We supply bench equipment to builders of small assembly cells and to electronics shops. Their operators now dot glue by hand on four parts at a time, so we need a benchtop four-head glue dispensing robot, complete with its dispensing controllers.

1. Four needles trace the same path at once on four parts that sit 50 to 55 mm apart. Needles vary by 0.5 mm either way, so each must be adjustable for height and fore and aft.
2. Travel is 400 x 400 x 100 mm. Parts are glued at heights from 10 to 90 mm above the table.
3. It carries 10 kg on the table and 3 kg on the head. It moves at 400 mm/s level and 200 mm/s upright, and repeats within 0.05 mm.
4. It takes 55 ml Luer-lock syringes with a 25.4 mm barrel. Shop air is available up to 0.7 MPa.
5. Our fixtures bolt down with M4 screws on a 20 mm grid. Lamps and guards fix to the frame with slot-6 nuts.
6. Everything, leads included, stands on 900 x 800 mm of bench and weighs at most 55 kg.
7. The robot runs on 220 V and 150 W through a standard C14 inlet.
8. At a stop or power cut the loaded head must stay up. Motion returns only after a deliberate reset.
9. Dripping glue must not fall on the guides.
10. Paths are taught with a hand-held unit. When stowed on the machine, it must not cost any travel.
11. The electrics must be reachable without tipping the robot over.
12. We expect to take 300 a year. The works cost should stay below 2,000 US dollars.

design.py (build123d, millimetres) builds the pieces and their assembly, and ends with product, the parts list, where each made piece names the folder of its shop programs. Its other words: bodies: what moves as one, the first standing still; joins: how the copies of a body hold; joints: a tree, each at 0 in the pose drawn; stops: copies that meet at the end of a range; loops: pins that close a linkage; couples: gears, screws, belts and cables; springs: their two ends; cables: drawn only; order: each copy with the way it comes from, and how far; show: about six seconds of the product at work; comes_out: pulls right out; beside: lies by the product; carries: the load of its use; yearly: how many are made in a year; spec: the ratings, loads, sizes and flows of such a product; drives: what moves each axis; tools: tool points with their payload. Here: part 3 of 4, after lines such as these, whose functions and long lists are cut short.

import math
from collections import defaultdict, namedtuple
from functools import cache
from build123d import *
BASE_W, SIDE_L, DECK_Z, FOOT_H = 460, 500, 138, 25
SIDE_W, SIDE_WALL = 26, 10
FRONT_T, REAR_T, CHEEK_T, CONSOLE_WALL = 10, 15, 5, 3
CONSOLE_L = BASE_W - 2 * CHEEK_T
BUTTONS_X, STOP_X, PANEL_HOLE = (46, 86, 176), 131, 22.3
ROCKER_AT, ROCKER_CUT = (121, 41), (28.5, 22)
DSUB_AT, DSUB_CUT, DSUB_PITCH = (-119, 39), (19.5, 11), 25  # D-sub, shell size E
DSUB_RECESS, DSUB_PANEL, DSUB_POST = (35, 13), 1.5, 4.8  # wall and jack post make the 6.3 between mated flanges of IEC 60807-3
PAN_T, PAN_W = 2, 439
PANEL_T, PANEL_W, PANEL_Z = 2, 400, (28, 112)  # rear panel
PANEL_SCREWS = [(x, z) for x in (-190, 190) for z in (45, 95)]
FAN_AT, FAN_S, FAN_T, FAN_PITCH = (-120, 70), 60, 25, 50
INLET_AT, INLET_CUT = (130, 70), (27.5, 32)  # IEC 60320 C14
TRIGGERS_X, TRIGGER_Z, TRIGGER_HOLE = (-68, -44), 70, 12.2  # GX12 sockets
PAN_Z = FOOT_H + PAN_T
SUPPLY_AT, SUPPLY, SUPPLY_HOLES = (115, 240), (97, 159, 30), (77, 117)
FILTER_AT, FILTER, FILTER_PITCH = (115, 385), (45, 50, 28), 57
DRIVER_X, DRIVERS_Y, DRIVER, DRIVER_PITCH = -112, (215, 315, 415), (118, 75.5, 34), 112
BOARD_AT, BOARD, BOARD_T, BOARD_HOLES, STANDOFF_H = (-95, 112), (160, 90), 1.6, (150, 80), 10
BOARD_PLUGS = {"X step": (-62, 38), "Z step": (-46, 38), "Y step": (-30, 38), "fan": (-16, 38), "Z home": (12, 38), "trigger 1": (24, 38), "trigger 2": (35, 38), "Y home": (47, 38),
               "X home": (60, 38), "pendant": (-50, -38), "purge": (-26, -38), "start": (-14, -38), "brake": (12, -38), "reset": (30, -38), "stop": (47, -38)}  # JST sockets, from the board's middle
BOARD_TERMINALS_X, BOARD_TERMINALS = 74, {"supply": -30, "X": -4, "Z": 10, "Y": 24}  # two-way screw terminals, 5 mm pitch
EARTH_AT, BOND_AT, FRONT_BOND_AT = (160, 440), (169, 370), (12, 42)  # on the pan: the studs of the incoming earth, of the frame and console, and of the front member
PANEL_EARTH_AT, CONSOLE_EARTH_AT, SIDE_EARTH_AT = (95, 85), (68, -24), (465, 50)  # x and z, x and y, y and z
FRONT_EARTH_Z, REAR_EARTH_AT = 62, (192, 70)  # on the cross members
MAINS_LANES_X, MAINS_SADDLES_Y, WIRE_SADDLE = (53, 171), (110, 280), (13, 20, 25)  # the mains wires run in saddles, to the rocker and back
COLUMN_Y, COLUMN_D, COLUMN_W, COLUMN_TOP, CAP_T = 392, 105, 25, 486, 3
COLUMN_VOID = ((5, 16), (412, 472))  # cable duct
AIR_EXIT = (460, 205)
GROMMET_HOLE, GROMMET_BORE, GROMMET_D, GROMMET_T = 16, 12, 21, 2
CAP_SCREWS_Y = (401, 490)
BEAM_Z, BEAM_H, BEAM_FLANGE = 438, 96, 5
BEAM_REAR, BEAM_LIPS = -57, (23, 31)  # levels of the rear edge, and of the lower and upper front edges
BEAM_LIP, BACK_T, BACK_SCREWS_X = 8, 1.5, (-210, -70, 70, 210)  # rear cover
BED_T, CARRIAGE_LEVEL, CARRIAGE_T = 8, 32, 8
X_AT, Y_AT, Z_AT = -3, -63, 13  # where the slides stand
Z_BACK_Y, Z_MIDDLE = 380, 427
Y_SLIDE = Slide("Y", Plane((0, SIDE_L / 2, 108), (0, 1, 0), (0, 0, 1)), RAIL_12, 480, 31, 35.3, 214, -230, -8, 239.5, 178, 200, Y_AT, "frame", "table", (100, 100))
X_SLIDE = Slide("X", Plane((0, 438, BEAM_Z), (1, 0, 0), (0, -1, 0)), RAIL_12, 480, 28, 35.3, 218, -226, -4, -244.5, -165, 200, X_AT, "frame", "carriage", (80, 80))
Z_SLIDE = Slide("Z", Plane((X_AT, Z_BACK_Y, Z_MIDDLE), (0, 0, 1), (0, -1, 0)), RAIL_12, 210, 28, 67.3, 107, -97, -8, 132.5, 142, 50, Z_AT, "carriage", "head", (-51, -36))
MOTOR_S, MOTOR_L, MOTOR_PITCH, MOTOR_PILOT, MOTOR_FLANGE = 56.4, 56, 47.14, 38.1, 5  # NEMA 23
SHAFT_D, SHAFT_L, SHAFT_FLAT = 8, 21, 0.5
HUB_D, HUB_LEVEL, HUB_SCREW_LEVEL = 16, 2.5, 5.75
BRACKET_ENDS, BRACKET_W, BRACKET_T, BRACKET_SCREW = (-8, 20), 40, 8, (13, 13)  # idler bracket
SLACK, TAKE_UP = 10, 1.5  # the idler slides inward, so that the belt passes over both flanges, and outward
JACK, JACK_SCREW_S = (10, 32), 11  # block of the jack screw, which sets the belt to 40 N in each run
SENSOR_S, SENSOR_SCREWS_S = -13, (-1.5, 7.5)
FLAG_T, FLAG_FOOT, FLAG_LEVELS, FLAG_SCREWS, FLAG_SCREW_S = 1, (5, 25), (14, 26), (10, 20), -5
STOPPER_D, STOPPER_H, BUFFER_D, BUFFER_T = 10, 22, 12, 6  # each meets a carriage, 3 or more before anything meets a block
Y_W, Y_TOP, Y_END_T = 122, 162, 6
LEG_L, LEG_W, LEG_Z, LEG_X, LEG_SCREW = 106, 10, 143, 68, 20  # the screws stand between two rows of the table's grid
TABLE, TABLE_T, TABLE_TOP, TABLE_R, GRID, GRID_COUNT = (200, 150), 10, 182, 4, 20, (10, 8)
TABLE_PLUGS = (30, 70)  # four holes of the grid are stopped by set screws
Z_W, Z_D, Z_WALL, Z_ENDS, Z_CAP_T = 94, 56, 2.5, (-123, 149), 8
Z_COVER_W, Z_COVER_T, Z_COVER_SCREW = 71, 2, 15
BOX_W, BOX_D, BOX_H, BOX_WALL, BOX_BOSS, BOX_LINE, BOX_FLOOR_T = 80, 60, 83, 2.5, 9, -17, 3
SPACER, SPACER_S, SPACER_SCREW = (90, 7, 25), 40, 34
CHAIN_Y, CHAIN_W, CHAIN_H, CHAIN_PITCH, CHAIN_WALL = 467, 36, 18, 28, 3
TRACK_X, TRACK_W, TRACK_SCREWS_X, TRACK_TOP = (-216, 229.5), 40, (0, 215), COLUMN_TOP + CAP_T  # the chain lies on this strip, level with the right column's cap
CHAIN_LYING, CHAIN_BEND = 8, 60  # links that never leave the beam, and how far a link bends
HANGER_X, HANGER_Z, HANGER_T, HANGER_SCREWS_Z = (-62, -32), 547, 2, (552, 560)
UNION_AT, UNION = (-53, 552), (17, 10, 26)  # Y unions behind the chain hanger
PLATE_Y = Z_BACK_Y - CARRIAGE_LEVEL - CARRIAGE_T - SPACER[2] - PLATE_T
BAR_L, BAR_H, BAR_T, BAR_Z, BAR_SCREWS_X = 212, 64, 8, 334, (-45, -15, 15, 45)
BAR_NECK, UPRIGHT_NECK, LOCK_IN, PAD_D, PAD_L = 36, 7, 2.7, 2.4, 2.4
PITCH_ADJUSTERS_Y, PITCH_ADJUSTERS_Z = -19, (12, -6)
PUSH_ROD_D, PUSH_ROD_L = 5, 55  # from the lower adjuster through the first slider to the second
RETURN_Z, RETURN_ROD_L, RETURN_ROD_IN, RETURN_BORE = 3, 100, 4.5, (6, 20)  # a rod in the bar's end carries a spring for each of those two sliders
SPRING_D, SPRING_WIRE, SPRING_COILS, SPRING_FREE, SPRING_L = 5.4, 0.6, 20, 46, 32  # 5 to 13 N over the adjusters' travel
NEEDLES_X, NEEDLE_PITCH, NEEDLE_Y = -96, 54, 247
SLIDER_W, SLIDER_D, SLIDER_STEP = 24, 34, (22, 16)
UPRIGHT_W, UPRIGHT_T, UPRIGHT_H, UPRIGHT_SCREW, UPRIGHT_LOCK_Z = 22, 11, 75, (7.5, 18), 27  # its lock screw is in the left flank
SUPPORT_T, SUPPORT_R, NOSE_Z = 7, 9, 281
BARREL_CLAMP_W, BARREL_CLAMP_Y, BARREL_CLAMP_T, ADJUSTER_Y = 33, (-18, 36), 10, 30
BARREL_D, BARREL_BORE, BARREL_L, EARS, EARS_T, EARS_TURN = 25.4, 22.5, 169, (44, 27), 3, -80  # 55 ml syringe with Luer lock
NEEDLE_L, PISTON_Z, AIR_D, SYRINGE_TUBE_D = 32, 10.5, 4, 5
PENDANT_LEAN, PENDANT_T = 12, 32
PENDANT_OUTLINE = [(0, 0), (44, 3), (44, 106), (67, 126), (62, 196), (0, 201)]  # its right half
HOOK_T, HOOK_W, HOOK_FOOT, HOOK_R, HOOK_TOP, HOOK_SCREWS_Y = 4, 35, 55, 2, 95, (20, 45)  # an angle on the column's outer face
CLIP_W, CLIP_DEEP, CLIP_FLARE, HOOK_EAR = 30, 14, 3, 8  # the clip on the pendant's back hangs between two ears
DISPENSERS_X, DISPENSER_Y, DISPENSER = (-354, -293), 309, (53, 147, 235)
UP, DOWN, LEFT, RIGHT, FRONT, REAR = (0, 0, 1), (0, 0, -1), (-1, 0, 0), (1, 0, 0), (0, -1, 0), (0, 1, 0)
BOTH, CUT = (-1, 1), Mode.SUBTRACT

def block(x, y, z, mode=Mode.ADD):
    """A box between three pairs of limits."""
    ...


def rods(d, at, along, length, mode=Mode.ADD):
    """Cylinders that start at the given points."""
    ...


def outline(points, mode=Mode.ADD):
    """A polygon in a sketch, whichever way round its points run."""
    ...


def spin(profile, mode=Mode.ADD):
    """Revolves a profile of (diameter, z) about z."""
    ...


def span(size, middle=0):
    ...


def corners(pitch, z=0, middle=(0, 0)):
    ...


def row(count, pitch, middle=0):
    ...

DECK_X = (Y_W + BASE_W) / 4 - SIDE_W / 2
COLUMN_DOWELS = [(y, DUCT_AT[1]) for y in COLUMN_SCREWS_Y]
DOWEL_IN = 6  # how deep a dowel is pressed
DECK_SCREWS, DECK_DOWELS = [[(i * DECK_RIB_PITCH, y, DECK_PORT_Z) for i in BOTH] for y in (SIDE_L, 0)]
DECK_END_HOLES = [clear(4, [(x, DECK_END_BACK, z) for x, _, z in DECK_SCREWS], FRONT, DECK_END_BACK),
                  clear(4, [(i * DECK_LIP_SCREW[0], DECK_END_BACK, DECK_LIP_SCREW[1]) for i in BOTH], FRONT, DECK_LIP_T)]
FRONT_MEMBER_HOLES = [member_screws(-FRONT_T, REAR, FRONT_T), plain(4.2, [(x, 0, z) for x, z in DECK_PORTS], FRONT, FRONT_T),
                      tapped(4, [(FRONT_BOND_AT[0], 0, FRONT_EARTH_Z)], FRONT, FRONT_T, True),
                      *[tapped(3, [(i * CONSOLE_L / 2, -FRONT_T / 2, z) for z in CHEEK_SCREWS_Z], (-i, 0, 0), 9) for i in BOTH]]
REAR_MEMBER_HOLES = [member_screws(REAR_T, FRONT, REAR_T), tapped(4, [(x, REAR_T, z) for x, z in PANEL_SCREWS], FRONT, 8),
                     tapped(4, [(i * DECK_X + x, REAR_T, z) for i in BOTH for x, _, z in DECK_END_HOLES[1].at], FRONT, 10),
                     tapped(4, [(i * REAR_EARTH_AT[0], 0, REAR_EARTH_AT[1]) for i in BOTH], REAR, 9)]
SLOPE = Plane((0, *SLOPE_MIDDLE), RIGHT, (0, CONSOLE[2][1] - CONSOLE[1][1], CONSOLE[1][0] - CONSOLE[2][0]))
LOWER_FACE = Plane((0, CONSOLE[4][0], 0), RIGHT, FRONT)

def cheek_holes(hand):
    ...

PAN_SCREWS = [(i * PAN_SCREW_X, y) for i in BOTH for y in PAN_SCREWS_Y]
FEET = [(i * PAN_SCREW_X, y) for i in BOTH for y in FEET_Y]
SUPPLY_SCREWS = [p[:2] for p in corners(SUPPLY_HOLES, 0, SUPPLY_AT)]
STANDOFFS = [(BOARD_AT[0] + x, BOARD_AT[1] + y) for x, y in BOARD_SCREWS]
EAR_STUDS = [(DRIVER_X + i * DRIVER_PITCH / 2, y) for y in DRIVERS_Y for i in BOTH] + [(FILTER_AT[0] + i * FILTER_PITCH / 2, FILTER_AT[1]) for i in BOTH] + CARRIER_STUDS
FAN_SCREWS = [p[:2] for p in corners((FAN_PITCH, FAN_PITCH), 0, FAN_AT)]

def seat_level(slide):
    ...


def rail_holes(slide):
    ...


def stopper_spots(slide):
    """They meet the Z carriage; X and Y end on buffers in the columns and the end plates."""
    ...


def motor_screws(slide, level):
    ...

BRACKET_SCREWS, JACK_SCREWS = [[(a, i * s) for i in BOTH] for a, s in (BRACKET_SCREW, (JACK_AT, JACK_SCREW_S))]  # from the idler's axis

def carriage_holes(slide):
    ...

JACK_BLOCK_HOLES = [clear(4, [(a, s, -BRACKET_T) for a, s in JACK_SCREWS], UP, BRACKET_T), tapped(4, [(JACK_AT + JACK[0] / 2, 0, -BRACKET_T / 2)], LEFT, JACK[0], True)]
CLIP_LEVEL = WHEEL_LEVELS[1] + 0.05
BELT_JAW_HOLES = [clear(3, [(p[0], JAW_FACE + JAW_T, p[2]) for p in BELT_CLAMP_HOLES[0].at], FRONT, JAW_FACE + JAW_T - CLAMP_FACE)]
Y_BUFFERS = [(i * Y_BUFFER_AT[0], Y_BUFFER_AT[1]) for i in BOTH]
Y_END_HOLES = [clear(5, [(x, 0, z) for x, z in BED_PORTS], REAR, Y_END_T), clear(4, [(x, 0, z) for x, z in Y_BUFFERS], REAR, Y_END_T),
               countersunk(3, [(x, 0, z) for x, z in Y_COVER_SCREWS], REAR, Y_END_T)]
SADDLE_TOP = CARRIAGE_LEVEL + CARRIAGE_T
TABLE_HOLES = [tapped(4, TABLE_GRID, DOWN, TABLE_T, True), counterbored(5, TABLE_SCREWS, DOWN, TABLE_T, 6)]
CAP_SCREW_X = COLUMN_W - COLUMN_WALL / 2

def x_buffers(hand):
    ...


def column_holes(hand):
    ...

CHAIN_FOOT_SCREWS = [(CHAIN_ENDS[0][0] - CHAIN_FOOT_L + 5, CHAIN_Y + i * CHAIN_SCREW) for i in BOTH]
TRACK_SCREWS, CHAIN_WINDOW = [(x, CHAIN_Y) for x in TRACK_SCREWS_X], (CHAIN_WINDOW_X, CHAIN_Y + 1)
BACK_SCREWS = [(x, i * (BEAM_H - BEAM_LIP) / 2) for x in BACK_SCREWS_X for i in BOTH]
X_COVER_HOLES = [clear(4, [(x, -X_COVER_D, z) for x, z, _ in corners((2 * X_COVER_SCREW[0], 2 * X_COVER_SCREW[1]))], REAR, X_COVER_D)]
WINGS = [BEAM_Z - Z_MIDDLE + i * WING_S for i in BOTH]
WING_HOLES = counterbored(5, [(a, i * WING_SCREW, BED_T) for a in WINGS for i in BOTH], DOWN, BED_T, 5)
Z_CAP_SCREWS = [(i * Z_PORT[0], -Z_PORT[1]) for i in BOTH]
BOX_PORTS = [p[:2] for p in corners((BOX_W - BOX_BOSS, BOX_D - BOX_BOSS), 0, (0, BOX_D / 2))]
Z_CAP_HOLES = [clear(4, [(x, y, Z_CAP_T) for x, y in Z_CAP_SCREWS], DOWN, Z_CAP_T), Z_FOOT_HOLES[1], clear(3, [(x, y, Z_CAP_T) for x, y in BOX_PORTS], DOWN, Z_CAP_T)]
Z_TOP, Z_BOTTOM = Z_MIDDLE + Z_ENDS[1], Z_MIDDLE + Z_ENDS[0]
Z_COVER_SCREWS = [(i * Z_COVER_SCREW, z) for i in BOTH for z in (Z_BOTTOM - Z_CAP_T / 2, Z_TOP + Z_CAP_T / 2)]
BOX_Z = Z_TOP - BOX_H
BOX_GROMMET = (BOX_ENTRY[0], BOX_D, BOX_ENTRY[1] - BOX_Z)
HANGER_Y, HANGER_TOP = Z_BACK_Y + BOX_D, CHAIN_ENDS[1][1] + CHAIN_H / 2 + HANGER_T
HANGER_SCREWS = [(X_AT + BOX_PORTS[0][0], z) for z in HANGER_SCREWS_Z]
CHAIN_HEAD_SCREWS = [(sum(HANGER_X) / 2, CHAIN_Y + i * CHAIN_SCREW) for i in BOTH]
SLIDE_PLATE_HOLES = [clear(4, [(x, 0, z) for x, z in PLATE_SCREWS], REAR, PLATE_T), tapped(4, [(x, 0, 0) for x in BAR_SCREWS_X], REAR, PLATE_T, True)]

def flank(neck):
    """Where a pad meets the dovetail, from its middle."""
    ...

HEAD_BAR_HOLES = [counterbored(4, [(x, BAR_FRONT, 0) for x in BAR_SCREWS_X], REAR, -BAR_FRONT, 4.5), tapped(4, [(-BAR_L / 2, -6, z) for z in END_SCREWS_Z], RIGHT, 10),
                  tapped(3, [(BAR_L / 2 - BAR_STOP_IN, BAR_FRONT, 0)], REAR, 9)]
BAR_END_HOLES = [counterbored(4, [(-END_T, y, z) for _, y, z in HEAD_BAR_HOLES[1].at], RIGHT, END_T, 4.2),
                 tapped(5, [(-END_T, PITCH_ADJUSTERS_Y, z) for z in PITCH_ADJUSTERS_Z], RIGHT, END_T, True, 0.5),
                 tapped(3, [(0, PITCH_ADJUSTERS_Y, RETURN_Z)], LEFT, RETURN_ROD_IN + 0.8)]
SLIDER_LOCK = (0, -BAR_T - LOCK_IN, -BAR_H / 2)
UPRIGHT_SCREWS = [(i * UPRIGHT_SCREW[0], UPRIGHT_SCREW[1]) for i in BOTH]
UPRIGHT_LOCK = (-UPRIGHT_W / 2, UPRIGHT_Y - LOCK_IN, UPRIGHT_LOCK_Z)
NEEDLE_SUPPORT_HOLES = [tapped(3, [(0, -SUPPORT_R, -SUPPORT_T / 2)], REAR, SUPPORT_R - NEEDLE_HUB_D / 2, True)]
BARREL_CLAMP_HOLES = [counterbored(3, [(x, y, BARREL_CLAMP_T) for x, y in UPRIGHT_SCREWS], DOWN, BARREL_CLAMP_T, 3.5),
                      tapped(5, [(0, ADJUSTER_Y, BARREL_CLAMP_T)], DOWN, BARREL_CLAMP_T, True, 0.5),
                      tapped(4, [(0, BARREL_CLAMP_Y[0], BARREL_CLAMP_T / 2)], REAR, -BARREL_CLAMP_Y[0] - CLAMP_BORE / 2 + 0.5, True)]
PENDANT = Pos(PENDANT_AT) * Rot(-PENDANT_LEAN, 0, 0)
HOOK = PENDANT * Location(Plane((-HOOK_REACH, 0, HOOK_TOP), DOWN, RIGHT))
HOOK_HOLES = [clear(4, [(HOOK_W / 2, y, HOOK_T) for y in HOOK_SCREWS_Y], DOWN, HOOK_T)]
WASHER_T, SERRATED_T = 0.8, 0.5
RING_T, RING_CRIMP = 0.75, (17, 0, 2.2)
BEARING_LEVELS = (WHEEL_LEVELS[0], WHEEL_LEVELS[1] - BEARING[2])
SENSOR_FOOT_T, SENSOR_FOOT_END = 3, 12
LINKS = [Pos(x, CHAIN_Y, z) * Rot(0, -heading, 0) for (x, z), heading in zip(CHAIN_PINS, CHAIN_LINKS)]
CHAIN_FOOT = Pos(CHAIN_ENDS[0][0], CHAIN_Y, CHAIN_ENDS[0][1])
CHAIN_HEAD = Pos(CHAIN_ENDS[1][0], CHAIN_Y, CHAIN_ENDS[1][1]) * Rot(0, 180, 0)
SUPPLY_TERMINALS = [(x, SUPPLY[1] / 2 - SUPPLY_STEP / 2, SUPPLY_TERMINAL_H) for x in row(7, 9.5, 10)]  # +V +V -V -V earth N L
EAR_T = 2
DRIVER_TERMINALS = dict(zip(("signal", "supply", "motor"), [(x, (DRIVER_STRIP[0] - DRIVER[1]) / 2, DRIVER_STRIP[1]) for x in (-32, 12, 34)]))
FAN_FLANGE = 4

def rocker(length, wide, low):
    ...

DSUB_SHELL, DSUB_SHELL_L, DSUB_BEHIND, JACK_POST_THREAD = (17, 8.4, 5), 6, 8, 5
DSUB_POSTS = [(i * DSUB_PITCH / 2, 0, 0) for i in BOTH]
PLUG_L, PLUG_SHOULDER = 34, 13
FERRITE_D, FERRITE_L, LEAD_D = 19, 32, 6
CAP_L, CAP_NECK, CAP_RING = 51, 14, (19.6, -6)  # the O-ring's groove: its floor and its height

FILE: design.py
def make_air_cap():
    """z = 0 lies on the barrel's ears; its two hooks reach under them."""
    with BuildPart() as cap:
        with BuildSketch() as plan:
            outline([(-CAP_L / 2, -7), (0, -15), (CAP_L / 2, -7), (CAP_L / 2, 7), (0, 15), (-CAP_L / 2, 7)])
            fillet(plan.vertices().filter_by_position(Axis.X, -1, 1), 20)
            fillet(plan.vertices().filter_by(lambda v: abs(v.X) > CAP_L / 2 - 1), 3)
        extrude(amount=4)
        with BuildSketch(Plane.XY.offset(4)):  # the rim
            add(plan.sketch)
            offset(plan.sketch, -2, mode=CUT)
        extrude(amount=2)
        for i in BOTH:
            block((i * (EARS[0] / 2 + 0.4), i * (CAP_L / 2 - 0.2)), span(10), (-EARS_T - 3, 0))
            block((i * (BARREL_D / 2 + 3), i * (CAP_L / 2 - 0.2)), span(10), (-EARS_T - 3, -EARS_T))
        with BuildSketch(Plane.XZ):
            outline([(2 - CAP_L / 2, 4), (CAP_L / 2 - 2, 4), (CAP_L / 2 - 3, 6), (0, 10), (3 - CAP_L / 2, 6)])
        extrude(amount=2, both=True)
        plug, (floor, z) = BARREL_BORE - 0.3, CAP_RING
        spin([(0, -10), (plug, -10), (plug, z - 1.2), (floor, z - 1.2), (floor, z + 1.2), (plug, z + 1.2), (plug, 4), (11, 8), (9, 11), (7, 11), (7, CAP_NECK + 5), (0, CAP_NECK + 5)])
        rods(3, [(0, 0, -10)], UP, CAP_NECK + 15, CUT)
    return cap.part


def make_cap_o_ring():
    with BuildPart() as ring:
        Torus((CAP_RING[0] + 1.8) / 2, 0.9)
    return ring.part


TUBE_NUT_L = 9


def make_tube_nut():
    with BuildPart() as nut:
        spin([(7, 0), (9, 0), (11, 1), (11, TUBE_NUT_L - 2), (8, TUBE_NUT_L), (5, TUBE_NUT_L), (5, 5), (7, 5)])
    return nut.part


# ================================================================ bought: teach pendant
PENDANT_WINDOW, PENDANT_SCREEN, PENDANT_PAD = (133, 188), (74, 50), (72, 12, 120)
PENDANT_FACE = Plane.XZ.offset(PENDANT_T)
PENDANT_SOCKET = Location(Plane((0, -PENDANT_T / 2, 0), RIGHT, DOWN))
KEY_COLUMNS, KEY_ROWS = row(4, 16.5), row(7, 12.5, 58)


def pendant_plan():
    with BuildSketch(Plane.XZ) as plan:
        outline(PENDANT_OUTLINE + [(-x, z) for x, z in PENDANT_OUTLINE[-2:0:-1]])
        for (x, z), r in zip(PENDANT_OUTLINE, (200, 9, 18, 14, 10, 300)):
            fillet([plan.vertices().sort_by_distance((i * x, z))[0] for i in (BOTH if x else (1,))], r)
    return plan.sketch


@cache
def pendant_body():
    with BuildPart() as body:
        extrude(pendant_plan(), PENDANT_T, FRONT)
        fillet(body.faces().sort_by(Axis.Y)[0].edges() + body.faces().sort_by(Axis.Y)[-1].edges(), 5)
    return body.part


def pendant_band(mode):
    block(span(150), (-PENDANT_T, 2 - PENDANT_T), PENDANT_WINDOW, mode)


def make_pendant_shell():
    with BuildPart() as shell:
        add(pendant_body())
        pendant_band(CUT)
        block(span(PENDANT_PAD[0]), (-PENDANT_T, 2 - PENDANT_T), PENDANT_PAD[1:], CUT)
        with BuildSketch(Plane.YZ):  # the clip on its back; its lip flares, so that it lifts straight off the leaning hook
            inner, outer, tip = HOOK_T + 0.3, HOOK_T + 3.3, HOOK_TOP - CLIP_DEEP
            outline([(0, HOOK_TOP), (inner, HOOK_TOP), (inner + CLIP_FLARE, tip), (outer + CLIP_FLARE, tip), (outer, HOOK_TOP + 6), (0, HOOK_TOP + 6)])
        extrude(amount=CLIP_W / 2, both=True)
        block(span(34), span(15, -PENDANT_T / 2), (0, 5))
        block(span(DSUB_SHELL[0]), span(DSUB_SHELL[1], -PENDANT_T / 2), (0, DSUB_SHELL[2] + 0.5), CUT)
        rods(3, [(x, -PENDANT_T / 2, 0) for x, _, _ in DSUB_POSTS], UP, 4, CUT)
    return shell.part


def pendant_screen(mode):
    block(span(PENDANT_SCREEN[0]), (-PENDANT_T, 2 - PENDANT_T), span(PENDANT_SCREEN[1], sum(PENDANT_WINDOW) / 2), mode)


def make_pendant_window():
    with BuildPart() as window:
        add(pendant_body())
        pendant_band(Mode.INTERSECT)
        pendant_screen(CUT)
    return window.part


def make_pendant_screen():
    with BuildPart() as screen:
        pendant_screen(Mode.ADD)
    return screen.part


def key_shapes():
    with BuildSketch(PENDANT_FACE.offset(-1)) as keys:
        with Locations(*[(x, z) for x in KEY_COLUMNS[:3] for z in KEY_ROWS[:4]]):
            RectangleRounded(13, 9.5, 3)
        with Locations(*[(KEY_COLUMNS[3], z) for z in KEY_ROWS]):
            RectangleRounded(14, 11, 2)
        with Locations(*[(x, z) for x in KEY_COLUMNS[:3] for z in KEY_ROWS[4:]]):
            Circle(5.5)
        with Locations(*[(x, KEY_ROWS[-1] + 15) for x in row(3, 24)]):
            RectangleRounded(16, 11, 4)
    return keys.sketch


def make_pendant_keypad():
    with BuildPart() as pad:
        block(span(PENDANT_PAD[0]), (0.5 - PENDANT_T, 1 - PENDANT_T), PENDANT_PAD[1:])
        extrude(key_shapes(), 1, FRONT, mode=CUT)
    return pad.part


def make_pendant_keys():
    with BuildPart() as mat:
        block(span(PENDANT_PAD[0]), (1 - PENDANT_T, 2 - PENDANT_T), PENDANT_PAD[1:])
        extrude(key_shapes(), 1.8, FRONT)
    return mat.part


# ================================================================ bought: timer dispensers, about the foot of the front panel
CASE_WALL, CASE_END_T = 1.2, 3
GAUGE_Z, GAUGE_D, OUTLET, VACUUM_KNOB, REGULATOR_Z, TIMER_Z, ROCKERS_Z = 193, 48, (12, 153), (-12, 153), 120, 72, (45, 23)
REAR_PORTS_Z, PEDAL_Z = (200, 165), 95  # air in, a second outlet, and the trigger socket; the front outlet shuts itself while it is empty
CASE_SIDE = DISPENSER[0] / 2 - CASE_WALL
FITTING_L = 20


def make_dispenser_case():
    w, d, h = DISPENSER
    with BuildPart() as case:
        block(span(w), (0, d), (0, h))
        block(span(2 * CASE_SIDE), (CASE_WALL, d - CASE_WALL), (CASE_END_T, h - CASE_END_T), CUT)
        for z in (0, h - CASE_END_T):
            block(span(w + 3), (-3, d + 2), (z, z + CASE_END_T))
        for z in ROCKERS_Z:
            block(span(29), (-2, 0), span(14, z))
        with BuildSketch(Plane.XZ), Locations((0, TIMER_Z)), PolarLocations(14.5, 9, -45, 270, endpoint=True):
            Rectangle(3, 0.8)  # the timer's scale
        extrude(amount=-0.3, mode=CUT)
        block(span(24), (d, d + 3), span(30, 40))  # mains inlet
        block(span(17), (d + 1, d + 3), span(24, 40), CUT)
        rods(12, [(0, d, PEDAL_Z)], REAR, 8)
        for z in row(3, 5, 125):  # vents
            block(span(30), (d - CASE_WALL, d), span(2, z), CUT)
    return case.part


def make_dispenser_knobs():
    with BuildPart() as knobs:
        for (x, z), d, length in (((0, REGULATOR_Z), 30, 33), (VACUUM_KNOB, 15, 22), ((0, TIMER_Z), 18, 17)):
            with BuildSketch(Plane.XZ), Locations((x, z)):
                Circle(d / 2)
                with PolarLocations(d / 2 + 0.4, 12):
                    Circle(d / 16, mode=CUT)
            extrude(amount=length)
            rods(d + 5, [(x, 0, z)], FRONT, 4)
        with Locations(Pos(0, -1.3, GAUGE_Z) * Rot(0, 50, 0)):
            Box(24, 0.6, 1.4)  # the gauge's pointer
    return knobs.part


def make_gauge_bezel():
    with BuildPart() as bezel:
        rods(GAUGE_D, [(0, 0, GAUGE_Z)], FRONT, 5)
        chamfer(bezel.edges().filter_by(GeomType.CIRCLE).sort_by(Axis.Y)[0], 3)
        rods(GAUGE_D - 9, [(0, 0, GAUGE_Z)], FRONT, 5, CUT)
    return bezel.part


def make_gauge_dial():
    with BuildPart() as dial:
        rods(GAUGE_D - 9, [(0, 0, GAUGE_Z)], FRONT, 1)
        with BuildSketch(Plane.XZ.offset(1)), Locations((0, GAUGE_Z)), PolarLocations(16, 11, 45, 270, endpoint=True):
            Rectangle(4, 0.6)
        extrude(amount=-0.3, mode=CUT)
    return dial.part


AIR_PORTS = [((OUTLET[0], 0, OUTLET[1]), FRONT), *[((0, DISPENSER[1], z), REAR) for z in REAR_PORTS_Z]]


def make_dispenser_fittings():
    with BuildPart() as fittings:
        for at, way in AIR_PORTS:
            with BuildSketch(Plane(at, z_dir=way)):
                RegularPolygon(7, 6, major_radius=False)
            extrude(amount=7)
            rods(12, [at], way, FITTING_L - 5)
    return fittings.part

def make_dispenser_collars():
    with BuildPart() as collars:
        for at, way in AIR_PORTS:
            start = [Vector(at) + Vector(way) * (FITTING_L - 5)]
            rods(13, start, way, 5)
            rods(AIR_D, start, way, 5, CUT)
    return collars.part


def make_dispenser_rocker():
    with BuildPart() as key:
        rocker(22, 9, 0)
    return key.part


def make_dispenser_transformer():
    with BuildPart() as transformer:
        block((CASE_SIDE - 38, CASE_SIDE), span(57, 80), span(30, 45))
        block((CASE_SIDE - 32, CASE_SIDE - 6), span(38, 80), span(50, 45))
    return transformer.part


def make_dispenser_timer():
    with BuildPart() as timer:
        block((CASE_SIDE - 7.6, CASE_SIDE - 6), span(70, 95), span(62, 110))
        rods(5, [(CASE_SIDE, y, z) for y, z, _ in corners((60, 52), 0, (95, 110))], LEFT, 6)
        block((CASE_SIDE - 20, CASE_SIDE - 7), span(18, 80), span(14, 100))
        rods(10, [(CASE_SIDE - 7, 110, 120)], LEFT, 16)
    return timer.part


def make_dispenser_valves():
    back = DISPENSER[1] - CASE_WALL
    with BuildPart() as valves:
        block(span(22), (back - 28, back), span(26, REAR_PORTS_Z[1]))  # three-port solenoid valve
        block(span(18), (back - 58, back - 28), span(20, REAR_PORTS_Z[1]))
        rods(32, [(0, CASE_WALL, REGULATOR_Z)], REAR, 42)  # pressure regulator
        rods(40, [(0, CASE_WALL, GAUGE_Z)], REAR, 22)  # gauge movement
        rods(12, [(VACUUM_KNOB[0], CASE_WALL, VACUUM_KNOB[1])], REAR, 30)  # vacuum valve
    return valves.part


# ================================================================ where each copy lies, in the order of assembly
# Every screw of a slide, a carriage or the head that has no lock nut is set with medium thread locker.
AT, BODIES, JOINS = defaultdict(list), defaultdict(list), []
HERE = Location()


def place(piece, body, *spots):
    """Notes where copies of a piece lie and what they move with; gives their names."""
    names = [f"{piece}-{len(AT[piece]) + k + 1}" for k in range(len(spots))]
    AT[piece] += spots
    BODIES[body] += names
    return names


def facing(at, way):
    return Plane(at, z_dir=way).location


def turned(frame, way):
    return tuple(round(v, 4) + 0.0 for v in Plane(frame).from_local_coords(Vector(way)) - frame.position)


def put(copies, way=None, travel=0):
    return {"put": copies, "from": way, "travel": travel} if way else {"put": copies}


def group(name, steps, way, travel):
    return [{"group": name, "steps": steps}, put(["@" + name], way, travel)]


SCREWS = {}


def screws(kind, d, length, body, at, way, frame=HERE):
    """The step that drives screws from that way; at: where their heads bear."""
    piece = f"{kind} screw M{d}x{length}"
    SCREWS[piece] = kind, d, length
    return put(place(piece, body, *[frame * facing(p, way) for p in at]), turned(frame, way), length + 10)


def sunk(holes):
    """Where screw heads bear in a row of holes."""
    return [Vector(p) + Vector(holes.along) * holes.head_depth for p in holes.at]


def join(a, b, how):
    JOINS.extend([one, other, how] for one, other in zip(a, b * len(a) if len(b) == 1 else b))
    return a


COPIES = defaultdict(dict)  # of each slide, by their job


def guides_and_drive(slide):
    """Rails, sensor, motor, idler and belt go on to the bed."""
    f, name, base, rail, own = slide.frame.location, slide.name, slide.base, slide.rail, COPIES[slide.name]
    up, down, seat, steps = turned(f, UP), turned(f, DOWN), seat_level(slide), []
    stations = row(2, slide.block_pitch, slide.at)
    for i in BOTH:
        blocks = place(f"{name} block", slide.body, *[f * Pos(a, i * slide.gauge, seat) for a in stations])
        steps.append(put(place(f"{name} rail", base, f * Pos(0, i * slide.gauge, seat)) + blocks, up, 70))
        own.setdefault("blocks", blocks)
        own.setdefault("aside", {}).update({runner: tuple(slide.frame.x_dir * by) for runner, by in zip(blocks, slide.aside)})
    covered = [a for a in rail_holes(slide) if min(abs(a - b) for b in stations) < rail.block_l / 2 + 3]
    for holes, more in (([a for a in rail_holes(slide) if a not in covered], {}), (covered, {"aside": own["aside"]})):
        steps.append(screws("Cap", 3, rail.screw, base, [(a, i * slide.gauge, seat + rail.h - 4.5) for a in holes for i in BOTH], UP, f) | more)
    if spots := stopper_spots(slide):
        own["stoppers"] = place("Stopper", base, *[f * Pos(p) for p in spots])
        steps += [put(own["stoppers"], up, 60), screws("Button", 4, 30, base, [(a, s, z + STOPPER_H) for a, s, z in spots], UP, f)]
    steps += [put(place("Home sensor", base, f * Pos(slide.sensor, 0, BED_T)), up, 70),
              screws("Button", 3, 8, base, [(slide.sensor, s, BED_T + SENSOR_FOOT_T) for s in SENSOR_SCREWS_S], UP, f)]
    shaft, rotor, hub = f * Pos(slide.motor, 0, 0), f"{name} rotor", SHAFT_D / 2 + 4
    case, armature = ("Brake motor", "Brake motor rotor") if slide is Z_SLIDE else ("Motor", "Rotor")
    own["motor"] = place(case, base, shaft) + place(armature, rotor, shaft)
    own["pulley"] = place("Pulley", rotor, shaft)
    steps += group(f"{name} motor", [put(own["motor"]), put(own["pulley"], up, 30), screws("Set", 4, 4, rotor, [(hub, 0, HUB_SCREW_LEVEL)], RIGHT, shaft),
                                     screws("Set", 4, 4, rotor, [(0, hub - SHAFT_FLAT, HUB_SCREW_LEVEL)], REAR, shaft)], down, 100)
    steps.append(screws("Cap", 4, 12, base, motor_screws(slide, -MOTOR_FLANGE), DOWN, f))
    post, wheel = f * Pos(slide.idler, 0, 0), f"{name} idler"
    bracket = place("Idler bracket", base, post)
    pin = join(place("Idler pin", base, post), bracket, "press")
    steps += group(f"{name} tensioner", [put(bracket), put(pin, up, 20)], down, 100)
    steps += [put(place("Washer", base, *[post * facing((a, s, -BRACKET_T), DOWN) for a, s in BRACKET_SCREWS]), down, 10),
              screws("Cap", 4, 16, base, [(a, s, -BRACKET_T - WASHER_T) for a, s in BRACKET_SCREWS], DOWN, post)]
    own["idler"], spacer = place("Idler", wheel, post), place("Bearing spacer", base, post)
    lower, upper = [join(place("Bearing outer ring", wheel, spot), own["idler"], "press") + place("Bearing inner ring", base, spot) for spot in (post * Pos(0, 0, z) for z in BEARING_LEVELS)]
    steps += group(f"{name} idler wheel", [put(own["idler"]), put(lower, down, 15), put(spacer, up, 25), put(upper, up, 15)], up, 70)
    clip = join(place("E-clip", base, post * Pos(0, 0, CLIP_LEVEL + 0.02) * Rot(0, 0, 180)), pin, "snap")
    grip = f * Pos(slide.at + slide.clamp, 0, 0)
    own["belt"] = place("Z belt" if slide is Z_SLIDE else "Long belt", base, post)
    own["clamp"] = place("Belt clamp", slide.body, grip)
    # The belt goes on with the idler slid inward. The jack screw then tensions it, and the bracket's two screws are tightened.
    slack = dict.fromkeys(bracket + pin + own["idler"] + lower + spacer + upper + clip, tuple(slide.frame.x_dir * SLACK))
    return steps + [put(clip, turned(f, RIGHT), 10),
                    {"group": f"{name} belt", "steps": [put(own["belt"]), put(own["clamp"], up, 30), put(place("Belt jaw", slide.body, grip), turned(f, REAR), 10),
                                                        screws("Button", 3, 8, slide.body, BELT_JAW_HOLES[0].at, REAR, grip)]}, put([f"@{name} belt"], up, 70) | {"aside": slack},
                    put(place("Jack block", base, post), down, 20), screws("Cap", 4, 16, base, JACK_BLOCK_HOLES[0].at, DOWN, post),
                    screws("Set", 4, SLACK + JACK[0], base, JACK_BLOCK_HOLES[1].at, RIGHT, post)]


def carriage(slide, piece, flag):
    """The carriage goes on to the blocks and the belt clamp."""
    f, own = slide.frame.location * Pos(slide.at, 0, 0), COPIES[slide.name]
    own["carriage"] = place(piece, slide.body, f)
    steps = [put(own["carriage"]), put(place(flag, slide.body, f), turned(f, DOWN), 20),
             screws("Button", 3, 6, slide.body, [(a, FLAG_SCREW_S, CARRIAGE_LEVEL - FLAG_T) for a in FLAG_SCREWS], DOWN, f)]
    heads = sunk(carriage_holes(slide)[0])
    return [*group(f"{slide.name} carriage", steps, turned(f, UP), 70), screws("Cap", 3, 8, slide.body, heads[:-2], UP, f), screws("Cap", 3, 12, slide.body, heads[-2:], UP, f)]


def y_axis():
    steps = [put(place("Y bed", "frame", Y_SLIDE.frame.location)), *guides_and_drive(Y_SLIDE), *carriage(Y_SLIDE, "Saddle", "Home flag")]
    steps.append(put(place("Y cover", "frame", Pos(0, SIDE_L / 2, 0)), UP, 30))
    COPIES["Y"]["stoppers"] = []
    for name, f in (("front", HERE), ("rear", Pos(0, SIDE_L, 0) * Rot(0, 0, 180))):
        buffers = place("Buffer", "frame", *[f * facing((x, Y_END_T, z), REAR) for x, z in Y_BUFFERS])
        COPIES["Y"]["stoppers"] += buffers
        steps += group(f"{name} end plate", [put(place("Y end plate", "frame", f)), put(buffers, turned(f, REAR), 10), screws("Button", 4, 10, "frame", Y_END_HOLES[1].at, FRONT, f)], turned(f, FRONT), 30)
        steps.append(screws("Countersunk", 3, 12, "frame", Y_END_HOLES[2].at, FRONT, f))
    return steps


SIDES = {}
SIDE_RINGS = {i: Location(Plane((i * (BASE_W / 2 - SIDE_W), *SIDE_EARTH_AT), UP, (-i, 0, 0))) for i in BOTH}
SIDE_FEED_RING = SIDE_RINGS[1] * Pos(0, 0, RING_T) * Rot(0, 0, -90)
REAR_RINGS = {i: Location(Plane((i * REAR_EARTH_AT[0], SIDE_L, REAR_EARTH_AT[1]), UP, FRONT)) for i in BOTH}
FRONT_RING = Location(Plane((FRONT_BOND_AT[0], 0, FRONT_EARTH_Z), DOWN, REAR))


def earth_screw(*rings):
    """Ring terminals under a screw, on a bare seat."""
    return [*[put(place("Ring terminal", "frame", f), turned(f, UP), 15) for f in rings], screws("Button", 4, 8, "frame", [(0, 0, RING_T)], UP, rings[-1])]


def base():
    for i, name in zip(BOTH, ("Left side", "Right side")):
        SIDES[i] = place(name, "frame", Pos(i * BASE_W / 2, 0, 0))
    left, right = [put(SIDES[-1]), *earth_screw(SIDE_RINGS[-1])], [put(SIDES[1]), *earth_screw(SIDE_RINGS[1], SIDE_FEED_RING)]
    front = [put(place("Front member", "frame", HERE)), *earth_screw(FRONT_RING)]
    rear = [put(place("Rear member", "frame", Pos(0, SIDE_L, 0))), *[step for f in REAR_RINGS.values() for step in earth_screw(f)]]
    near, far = FRONT_MEMBER_HOLES[0].at, [Vector(p) + (0, SIDE_L, 0) for p in REAR_MEMBER_HOLES[0].at]
    return [*group("front member", front, FRONT, 30), screws("Countersunk", 5, 30, "frame", near[4:], FRONT),
            *group("rear member", rear, REAR, 30), screws("Countersunk", 5, 35, "frame", far[4:], REAR),
            *group("left side", left, LEFT, 60), *group("right side", right, RIGHT, 60),
            screws("Countersunk", 5, 25, "frame", near[:4], FRONT), screws("Countersunk", 5, 30, "frame", far[:4], REAR)]


def deck(i, name):
    """It goes in when all leads are plugged. Serrated washers bond it to its end, and that to the rear member."""
    f, end = Pos(i * DECK_X, 0, 0), Pos(i * DECK_X, SIDE_L, 0)

    def fasten(holes, length):
        return [put(place("Serrated washer", "frame", *[end * facing(p, REAR) for p in holes.at]), REAR, 10),
                screws("Button", 4, length, "frame", [(x, y + SERRATED_T, z) for x, y, z in holes.at], REAR, end)]

    plank = place("Deck", "frame", f)
    steps = [put(plank), put(join(place("Dowel 4x10", "frame", *[f * facing((x, DOWEL_IN, z), FRONT) for x, _, z in DECK_DOWELS]), plank, "press"), FRONT, 15),
             put(place("Deck end", "frame", end), REAR, 20), *fasten(DECK_END_HOLES[0], 30)]
    return [*group(name, steps, REAR, SIDE_L + 30), *fasten(DECK_END_HOLES[1], 12)]


def earth_stud(wall, t, rings):
    """A stud that is clinched into a wall of that thickness, with its ring terminals and its nut."""
    foot = rings[0]
    return [put(join(place("Earth stud", "frame", foot * Pos(0, 0, -t)), wall, "press"), turned(foot, DOWN), 15),  # clinched
            *[put(place("Ring terminal", "frame", f), turned(foot, UP), 15) for f in rings],
            put(place("Lock nut M4", "frame", foot * Pos(0, 0, len(rings) * RING_T)), turned(foot, UP), 15)]


def lead_plug(body, f):
    return [put(place("D-sub plug", body, f), turned(f, UP), 20), put(place("Plug screw", body, *[f * Pos(x, 0, PLUG_SHOULDER) for x, _, _ in DSUB_POSTS]), turned(f, UP), 25)]


FRONT_SOCKET, POWER_SWITCH = LOWER_FACE.location * Pos(*DSUB_AT, -CONSOLE_WALL), LOWER_FACE.location * Pos(ROCKER_AT)
FRONT_PLUG = FRONT_SOCKET * Pos(0, 0, DSUB_PANEL + DSUB_POST)
CONSOLE_RING = Pos(*CONSOLE_EARTH_AT, FOOT_H + CONSOLE_WALL)


def console():
    slope, out = SLOPE.location, turned(SLOPE.location, UP)
    inward = turned(slope, DOWN)
    shell = place("Console", "frame", HERE)
    stop = place("Stop button", "frame", slope * Pos(STOP_X, 0, 0))
    steps = [put(shell), *earth_stud(shell, CONSOLE_WALL, [CONSOLE_RING]),
             put(place("Push button", "frame", *[slope * Pos(x, 0, 0) for x in BUTTONS_X]), out, 45), put(stop, out, 25),
             put(place("Panel nut", "frame", *[slope * Pos(x, 0, -CONSOLE_WALL - 4) for x in (*BUTTONS_X, STOP_X)]), inward, 40),
             put(place("Stop contacts", "frame", slope * Pos(STOP_X, 0, 0)), inward, 15),
             put(join(place("Rocker housing", "frame", POWER_SWITCH), shell, "snap") + place("Rocker", "frame", POWER_SWITCH), FRONT, 45),
             put(place("D-sub socket", "frame", FRONT_SOCKET), REAR, 50), put(place("Jack post", "frame", *[FRONT_SOCKET * Pos(x, 0, DSUB_PANEL) for x, _, _ in DSUB_POSTS]), FRONT, 25)]
    steps = group("console", steps, FRONT, 50)
    for i, name in zip(BOTH, ("Left cheek", "Right cheek")):
        f = Pos(i * CONSOLE_L / 2, 0, 0)
        steps += [put(place(name, "frame", f), (i, 0, 0), 20), screws("Countersunk", 3, 12, "frame", cheek_holes(i)[0].at, (i, 0, 0), f)]
    return steps


PANEL_Y = SIDE_L + REAR_T
INLET = Location(Plane((INLET_AT[0], PANEL_Y + PANEL_T, INLET_AT[1]), LEFT, REAR))
TRIGGER_SOCKETS = [facing((x, PANEL_Y, TRIGGER_Z), REAR) for x in TRIGGERS_X]
PANEL_RING = Location(Plane((PANEL_EARTH_AT[0], PANEL_Y, PANEL_EARTH_AT[1]), DOWN, FRONT))


def rear_panel():
    panel = place("Rear panel", "frame", Pos(0, PANEL_Y, 0))
    steps = [put(panel), put(place("Fan", "frame", Location(Plane((FAN_AT[0], PANEL_Y, FAN_AT[1]), RIGHT, FRONT))), FRONT, 20),
             *[put(place("Lock nut M4", "frame", *[facing((x, PANEL_Y - FAN_FLANGE, z), FRONT) for x, z in pair]), way, 15) for pair, way in ((FAN_SCREWS[:2], LEFT), (FAN_SCREWS[2:], RIGHT))],
             screws("Button", 4, 12, "frame", [(x, PANEL_Y + PANEL_T, z) for x, z in FAN_SCREWS], REAR),
             put(join(place("Mains inlet", "frame", INLET), panel, "snap"), REAR, 45), put(place("Trigger socket", "frame", *TRIGGER_SOCKETS), FRONT, 20),
             put(place("Trigger nut", "frame", *[f * Pos(0, 0, PANEL_T) for f in TRIGGER_SOCKETS]), REAR, 15),
             *earth_stud(panel, PANEL_T, [PANEL_RING])]
    return [*group("rear panel", steps, REAR, 50), screws("Button", 4, 8, "frame", [(x, PANEL_Y + PANEL_T, z) for x, z in PANEL_SCREWS], REAR),
            put(place("Trigger plug", "frame", *TRIGGER_SOCKETS), REAR, 20)]


BOARD_Z = FOOT_H + STANDOFF_H
EARTH_RINGS, BOND_RINGS, FRONT_BOND_RINGS = [[Pos(*at, PAN_Z + k * RING_T) * Rot(0, 0, turn) for k, turn in enumerate(turns)]
                                             for at, turns in ((EARTH_AT, (90, -90, 180)), (BOND_AT, (90, -90)), (FRONT_BOND_AT, (-90,)))]


def floor_pan():
    pan = place("Floor pan", "frame", Pos(0, 0, FOOT_H))
    steps = [put(pan), put(join(place("Standoff", "frame", *[Pos(x, y, FOOT_H) for x, y in STANDOFFS]), pan, "press"), DOWN, 15),  # clinched
             put(join(place("Mounting stud", "frame", *[Pos(x, y, FOOT_H) for x, y in EAR_STUDS]), pan, "press"), DOWN, 15),  # clinched
             *earth_stud(pan, PAN_T, EARTH_RINGS), *earth_stud(pan, PAN_T, BOND_RINGS), *earth_stud(pan, PAN_T, FRONT_BOND_RINGS),
             put(join(place("Wire saddle", "frame", *[Pos(x, y, PAN_Z) for x in MAINS_LANES_X for y in MAINS_SADDLES_Y]), pan, "glue"), UP, 30),
             *group("power supply", [put(place("Supply carrier", "frame", Pos(0, 0, PAN_Z))), put(place("Power supply", "frame", Pos(*SUPPLY_AT, PAN_Z + EAR_T)), UP, 20),
                                     screws("Button", 3, 4, "frame", [(x, y, PAN_Z) for x, y in SUPPLY_SCREWS], DOWN)], UP, 40),
             put(place("Mains filter", "frame", Pos(*FILTER_AT, PAN_Z)), UP, 40), put(place("Stepper driver", "frame", *[Pos(DRIVER_X, y, PAN_Z) for y in DRIVERS_Y]), UP, 40),
             put(place("Lock nut M4", "frame", *[Pos(x, y, PAN_Z + EAR_T) for x, y in EAR_STUDS]), UP, 40),
             put(place("Motion board", "frame", Pos(*BOARD_AT, BOARD_Z)), UP, 40), screws("Button", 3, 6, "frame", [(x, y, BOARD_Z + BOARD_T) for x, y in STANDOFFS], UP)]
    return [*group("electrics", steps, DOWN, 60), screws("Button", 4, 10, "frame", [(x, y, FOOT_H) for x, y in PAN_SCREWS], DOWN),
            put(place("Foot", "frame", *[Pos(x, y, FOOT_H) for x, y in FEET]), DOWN, 20), screws("Cap", 6, 16, "frame", [(x, y, FOOT_H - 7) for x, y in FEET], DOWN)]


def table():
    f = Pos(0, SIDE_L / 2 + Y_AT, 0)
    top = f * Pos(0, 0, TABLE_TOP)
    return [put(place("Table leg", "table", *[f * Pos(i * LEG_X, 0, 0) for i in BOTH]), UP, 40), put(place("Table", "table", top), UP, 20),
            screws("Cap", 5, 35, "table", sunk(TABLE_HOLES[1]), UP, top), screws("Set", 4, 8, "table", corners((2 * TABLE_PLUGS[0], 2 * TABLE_PLUGS[1])), UP, top)]


def bridge():
    steps, beam = [], X_SLIDE.frame.location
    COPIES["X"]["stoppers"] = []
    for i, name in zip(BOTH, ("Left column", "Right column")):
        f, out = Pos(i * BASE_W / 2, 0, 0), (i, 0, 0)
        steps += [put(join(place("Dowel 6x16", "frame", *[f * facing((-i * DOWEL_IN, y, z), out) for y, z in COLUMN_DOWELS]), SIDES[i], "press"), out, 25),
                  put(place(name, "frame", f), out, 25), screws("Cap", 6, 25, "frame", sunk(column_holes(i)[0]), out, f)]
        buffers = place("Stud buffer", "frame", *[f * facing(p, (-i, 0, 0)) for p in x_buffers(i)])
        COPIES["X"]["stoppers"] += buffers
        steps.append(put(buffers, (-i, 0, 0), 20))
    steps.append(put(place("Grommet", "frame", facing((-BASE_W / 2 - COLUMN_VOID[0][1] - GROMMET_T, *AIR_EXIT), LEFT)), LEFT, 20))
    steps += group("X axis", [put(place("Beam", "frame", beam)), *guides_and_drive(X_SLIDE), *carriage(X_SLIDE, "X carriage", "Left home flag")], UP, 120)
    for i in BOTH:
        steps.append(screws("Countersunk", 5, 20, "frame", column_holes(i)[1].at, (i, 0, 0), Pos(i * BASE_W / 2, 0, 0)))
    caps = [Pos(i * BASE_W / 2, COLUMN_Y + COLUMN_D / 2, COLUMN_TOP) * Rot(0, 90 - 90 * i, 0) * Pos(0, 0, CAP_T * (i - 1) / 2) for i in BOTH]
    cover, back = Pos(0, COLUMN_Y, BEAM_Z), beam * Pos(0, 0, BEAM_REAR)
    return steps + [put(place("Column cap", "frame", *caps), UP, 20),
                    screws("Button", 3, 8, "frame", [(i * (BASE_W / 2 + CAP_SCREW_X), y, COLUMN_TOP + CAP_T) for i in BOTH for y in CAP_SCREWS_Y], UP),
                    put(place("Chain track", "frame", Pos(0, 0, COLUMN_TOP)), UP, 20), screws("Countersunk", 3, 8, "frame", [(x, y, TRACK_TOP) for x, y in TRACK_SCREWS], UP),
                    put(place("X cover", "frame", cover), FRONT, 30), screws("Button", 4, 16, "frame", X_COVER_HOLES[0].at, FRONT, cover),
                    put(place("Beam back", "frame", back), REAR, 20), screws("Button", 3, 6, "frame", [(x, s, -BACK_T) for x, s in BACK_SCREWS], DOWN, back)]


Z_UNIT = Pos(X_AT, Z_BACK_Y, 0)


def z_unit():
    f = Z_SLIDE.frame.location
    steps = [put(join(place("Dowel 4x10", "carriage", *[f * Pos(a, 0, -DOWEL_IN) for a in WINGS]), COPIES["X"]["carriage"], "press"), FRONT, 20)]
    steps += group("Z axis", [put(place("Z body", "carriage", f)), *guides_and_drive(Z_SLIDE)], FRONT, 140)
    steps += [screws("Cap", 5, 12, "carriage", sunk(WING_HOLES), UP, f) | {"aside": COPIES["Z"]["aside"]}, *carriage(Z_SLIDE, "Z carriage", "Long home flag")]
    box, cap, foot = Z_UNIT * Pos(0, 0, BOX_Z), Z_UNIT * Pos(0, 0, Z_TOP), Z_UNIT * Pos(0, 0, Z_BOTTOM - Z_CAP_T)
    steps += group("motor box", [put(place("Motor box", "carriage", box)), put(place("Box floor", "carriage", box), DOWN, 10),
                                 put(place("Grommet", "carriage", box * facing(BOX_GROMMET, REAR)), REAR, 15),
                                 screws("Countersunk", 3, 8, "carriage", [(x, y, -BOX_FLOOR_T) for x, y in BOX_PORTS], DOWN, box)], REAR, 130)
    return steps + [put(place("Z cap", "carriage", cap), UP, 20), screws("Button", 4, 16, "carriage", Z_CAP_HOLES[0].at, UP, cap), screws("Button", 3, 16, "carriage", Z_CAP_HOLES[2].at, UP, cap),
                    put(place("Z foot", "carriage", foot), DOWN, 20), screws("Countersunk", 4, 16, "carriage", [(x, y, 0) for x, y in Z_CAP_SCREWS], DOWN, foot),
                    put(place("Z cover", "carriage", Z_UNIT * Pos(0, -Z_D, 0)), FRONT, 20), screws("Button", 3, 8, "carriage", [(x, -Z_D - Z_COVER_T, z) for x, z in Z_COVER_SCREWS], FRONT, Z_UNIT)]


UNIONS = [Pos(UNION_AT[0], HANGER_Y + HANGER_T + (k + 0.5) * UNION[1], UNION_AT[1]) for k in range(2)]
LINK_BODIES = ["frame" if k < CHAIN_LYING else f"link {k + 1}" for k in range(len(LINKS))]


def drag_chain():
    behind = HANGER_Y + HANGER_T
    steps = [put(place("Chain hanger", "carriage", HERE)), *[put(place("Y union", "carriage", f), REAR, 40) for f in UNIONS],
             screws("Button", 3, 30, "carriage", [(UNION_AT[0], HANGER_Y, UNION_AT[1])], FRONT),
             put(place("Lock nut M3", "carriage", facing((UNION_AT[0], behind + 2 * UNION[1], UNION_AT[1]), REAR)), REAR, 30)]
    links = [name for body, f in zip(LINK_BODIES, LINKS) for name in place("Chain link", body, f)]
    # The links are sprung over each other's pins
    return [*group("chain hanger", steps, REAR, 70), screws("Button", 3, 8, "carriage", [(x, behind, z) for x, z in HANGER_SCREWS], REAR),
            *group("drag chain", [put(place("Chain foot", "frame", CHAIN_FOOT)), *[{"put": [link], "in_place": "opened"} for link in links + place("Chain head", "carriage", CHAIN_HEAD)]], REAR, 70),
            screws("Button", 3, 12, "frame", [(x, y, TRACK_TOP + CHAIN_WALL) for x, y in CHAIN_FOOT_SCREWS], UP),
            screws("Button", 3, 10, "carriage", [(x, y, HANGER_TOP) for x, y in CHAIN_HEAD_SCREWS], UP),
            put(place("Lock nut M3", "carriage", *[facing((x, y, HANGER_TOP - HANGER_T - CHAIN_WALL), DOWN) for x, y in CHAIN_HEAD_SCREWS]), DOWN, 10)]


BAR = Pos(X_AT, PLATE_Y, BAR_Z)
NOSES = [Pos(NEEDLES_X + k * NEEDLE_PITCH, NEEDLE_Y, NOSE_Z) for k in range(4)]


RETURN_SEATS = [facing((nose.position.X + SLIDER_W / 2 - RETURN_BORE[1], PLATE_Y + PITCH_ADJUSTERS_Y, BAR_Z + RETURN_Z), RIGHT) for nose in NOSES[:2]]


def lock(frame, mouth, along, to_flank, kind, length):
    """A pad against a dovetail's flank, and the screw behind it."""
    heel = frame * Location(Plane(Vector(mouth) + Vector(along) * (to_flank - PAD_L), REAR, along))
    return [put(place("Lock pad", "head", heel), turned(heel, DOWN), 20), screws(kind, 3, length, "head", [(0, 0, -length)], DOWN, heel)]


def holder(k):
    # Its place on the bar (pitch 45 to 60), its height (2 each way) and its needle's place fore and aft are set by hand and locked; it counts as part of the head
    nose, shoe = NOSES[k], Pos(NOSES[k].position.X, PLATE_Y, BAR_Z)
    top = nose * Pos(0, 0, UPRIGHT_H)
    steps = [put(place("Slider" if k else "First slider", "head", shoe)), put(place("Upright", "head", nose), UP, 80),
             *lock(nose, UPRIGHT_LOCK, RIGHT, UPRIGHT_W / 2 - flank(UPRIGHT_NECK), "Cap", 5),
             put(place("Needle support", "head", nose), DOWN, 15), screws("Button", 3, 16, "head", [(x, y, -SUPPORT_T) for x, y in UPRIGHT_SCREWS], DOWN, nose),
             put(place("Barrel clamp", "head", top), UP, 20), screws("Cap", 3, 12, "head", sunk(BARREL_CLAMP_HOLES[0]), UP, top),
             put(place("Adjuster", "head", Pos(nose.position.X, NEEDLE_Y + ADJUSTER_Y, BAR_Z + SLIDER_STEP[1])), UP, 30)]
    steps = [*group(f"holder {k + 1}", steps, RIGHT, BAR_L + 20), *lock(shoe, SLIDER_LOCK, UP, BAR_H / 2 - flank(BAR_NECK), "Set", 10)]
    for seat in RETURN_SEATS[k:k + 1]:  # the nut is run along the rod to suit the pitch
        steps += [put(place("Return spring", "head", seat), RIGHT, RETURN_ROD_L), put(place("Lock nut M3", "head", seat * Pos(0, 0, SPRING_L)), RIGHT, RETURN_ROD_L)]
    return steps

def syringe(k):
    nose = NOSES[k] * Rot(0, 0, EARS_TURN)
    lid = nose * Pos(0, 0, BARREL_L)
    barrel, cap = place("Barrel", "head", nose), place("Air cap", "head", lid)
    steps = [put(barrel), put(join(place("Piston", "head", nose * Pos(0, 0, PISTON_Z)), barrel, "press"), UP, 100),  # its lips grip the bore, and the air slides it down; the barrel is empty
             put(join(place("Needle hub", "head", nose), barrel, "press") + place("Needle", "head", nose), DOWN, 20),  # a Luer taper, drawn tight by half a turn in the collar
             {"group": f"air cap {k + 1}", "steps": [put(cap), put(place("Cap O-ring", "head", lid * Pos(0, 0, CAP_RING[1])), DOWN, 15),
                                                     put(place("Tube nut" if k < 3 else "Black tube nut", "head", lid * Pos(0, 0, CAP_NECK)), UP, 15)]},
             {**put([f"@air cap {k + 1}"], UP, 25), "turn": {"at": tuple(lid.position), "axis": UP, "angle": 90}}]
    grip = NOSES[k] * facing((0, -BARREL_D / 2 - 10, UPRIGHT_H + BARREL_CLAMP_T / 2), FRONT)
    return [*group(f"syringe {k + 1}", steps, UP, 130), screws("Set", 3, 6, "head", NEEDLE_SUPPORT_HOLES[0].at, FRONT, NOSES[k]), put(place("Thumb screw", "head", grip), FRONT, 20)]


def head():
    f = Z_SLIDE.frame.location * Pos(Z_AT, 0, SADDLE_TOP)
    end, first = BAR * Pos(-BAR_L / 2, 0, 0), NEEDLES_X - SLIDER_W / 2
    y, (upper, lower) = PLATE_Y + PITCH_ADJUSTERS_Y, (BAR_Z + z for z in PITCH_ADJUSTERS_Z)
    rod = first + NEEDLE_PITCH - PUSH_ROD_L
    steps = [put(place("Slide spacer", "head", *[f * Pos(0, i * SPACER_S, 0) for i in BOTH]), FRONT, 40), put(place("Slide plate", "head", BAR), FRONT, 20),
             screws("Button", 4, 40, "head", SLIDE_PLATE_HOLES[0].at, FRONT, BAR), put(place("Head bar", "head", BAR), FRONT, 20),
             screws("Cap", 4, 16, "head", sunk(HEAD_BAR_HOLES[0]), FRONT, BAR),
             put(place("Bar end", "head", end), LEFT, 20), screws("Cap", 4, 12, "head", sunk(BAR_END_HOLES[0]), LEFT, end),
             put(place("Return rod", "head", end * facing((RETURN_ROD_L - RETURN_ROD_IN, PITCH_ADJUSTERS_Y, RETURN_Z), RIGHT)), RIGHT, 20),
             *holder(0), put(place("Push rod", "head", facing((rod, y, lower), RIGHT)), RIGHT, 70), *[step for k in range(1, 4) for step in holder(k)],
             screws("Cap", 3, 8, "head", HEAD_BAR_HOLES[2].at, FRONT, BAR), put(place("Adjuster", "head", facing((first, y, upper), LEFT), facing((rod, y, lower), LEFT)), LEFT, 25)]
    return steps + [step for k in range(4) for step in syringe(k)]


FERRITES = [Plane((218, 218, DECK_Z + FERRITE_D / 2), z_dir=(1, -3, 0)), Plane((-36, -77, FERRITE_D / 2), z_dir=(-3, -1, 0))]
# The pendant is lifted off its hook for teaching.
PENDANT_LIFT, PENDANT_AWAY = 30, 150  # free of the hook, and wholly above it


def pendant():
    unit = [name for piece in ("shell", "window", "screen", "keypad", "keys") for name in place("Pendant " + piece, "pendant", PENDANT)]
    join(unit[1:], unit[:1], "glue")  # window and keypad are stuck on; screen and keys are held inside the bought shell
    return [put(place("Pendant hook", "frame", HOOK), RIGHT, 20), screws("Button", 4, 10, "frame", HOOK_HOLES[0].at, UP, HOOK),
            {"group": "pendant", "steps": [put(unit), *lead_plug("pendant", PENDANT * PENDANT_SOCKET)]},
            {"put": ["@pendant"], "path": [(0, 0, PENDANT_LIFT), (0, -100, 0)]}, *lead_plug("frame", FRONT_PLUG),
            put(place("Ferrite", "frame", *[f.location for f in FERRITES]), UP, 20)]


DISPENSERS = [Pos(x, DISPENSER_Y, 0) for x in DISPENSERS_X]
DISPENSER_PARTS = ("Dispenser case", "Dispenser knobs", "Gauge bezel", "Gauge dial", "Dispenser fittings", "Dispenser collars", "Dispenser transformer", "Dispenser timer", "Dispenser valves")


def dispenser(f):
    keys = [name for piece, z in zip(("Mode rocker", "Power rocker"), ROCKERS_Z) for name in place(piece, "frame", f * Location(Plane((0, -2, z), RIGHT, FRONT)))]
    return put([name for piece in DISPENSER_PARTS for name in place(piece, "frame", f)] + keys, FRONT, 250)


ORDER = [*y_axis(), *base(), *console(), *rear_panel(), *floor_pan(), *bridge(), *z_unit(), *drag_chain(),
         *deck(-1, "left deck"), *deck(1, "right deck"), *table(), *head(), *pendant(), *map(dispenser, DISPENSERS[::-1])]


# ================================================================ cables and air tubes
MAINS_D, FEED_D, SIGNAL_D, PAIR_D, FAN_LEAD_D, MOTOR_LEAD_D, SENSOR_LEAD_D = 2.4, 4, 3.5, 3, 1.5, 4.5, 2.2
BLACK_LEAD, GREY_LEAD = "black rubber", "grey plastic"


def station(body, at, way):
    return [body, [round(v, 2) for v in at], [round(v, 3) for v in Vector(way).normalized()]]


def legs(body, d, *points):
    """Straight runs through the given corners, each bent at three and a half diameters."""
    p = [Vector(q) for q in points]
    ways = [(b - a).normalized() for a, b in zip(p, p[1:])]
    run = [(p[0], ways[0])]
    for corner, a, b in zip(p[1:], ways, ways[1:]):
        back = 3.5 * d * math.tan(math.radians(a.get_angle(b)) / 2)
        run += [(corner - a * back, a), (corner + b * back, b)]
    run.append((p[-1], ways[-1]))
    return [station(body, at, way) for k, (at, way) in enumerate(run) if k == 0 or (at - run[k - 1][0]).dot(way) > 0.3]


def arch(start, points, end):
    """A free curve from one station to another; points: (body, place)."""
    p = [Vector(q) for q in (start[1], *[at for _, at in points], end[1])]
    return [start, *[station(body, b, (b - a).normalized() + (c - b).normalized()) for (body, _), a, b, c in zip(points, p, p[1:], p[2:])], end]


def cable(d, finish, *runs):
    return {"d": d, "finish": finish, "through": [stop for run in runs for stop in run]}


def wire(d, finish, *points):
    return cable(d, finish, legs("frame", d, *points))


def on(frame, *point):
    return (frame * Pos(*point)).position


def over(point, z):
    return point.X, point.Y, z


def plug(name, z):
    """From a socket on the board straight up to that height."""
    top = on(Pos(*BOARD_AT, BOARD_Z + BOARD_T), *BOARD_PLUGS[name], 6)
    return top, over(top, z)


def terminal(name, out, beside_it=0):
    """From a screw terminal on the board out to the right."""
    mouth = on(Pos(*BOARD_AT, BOARD_Z + BOARD_T), BOARD_TERMINALS_X + 4, BOARD_TERMINALS[name] + beside_it, 4.5)
    return mouth, mouth + (out, 0, 0)


def driver(axis, job, z):
    top = on(Pos(DRIVER_X, DRIVERS_Y["XZY".index(axis)], PAN_Z), DRIVER_TERMINALS[job])
    return top, over(top, z)


def supply(k, out):
    """From a terminal of the power supply out to the rear."""
    screw = on(Pos(*SUPPLY_AT, PAN_Z + EAR_T - 1), SUPPLY_TERMINALS[k]) + (0, 3, 0)
    return screw, screw + (0, out, 0)


def tab(frame, at, way, out):
    return on(frame, at), on(frame, Vector(at) + Vector(way) * out)
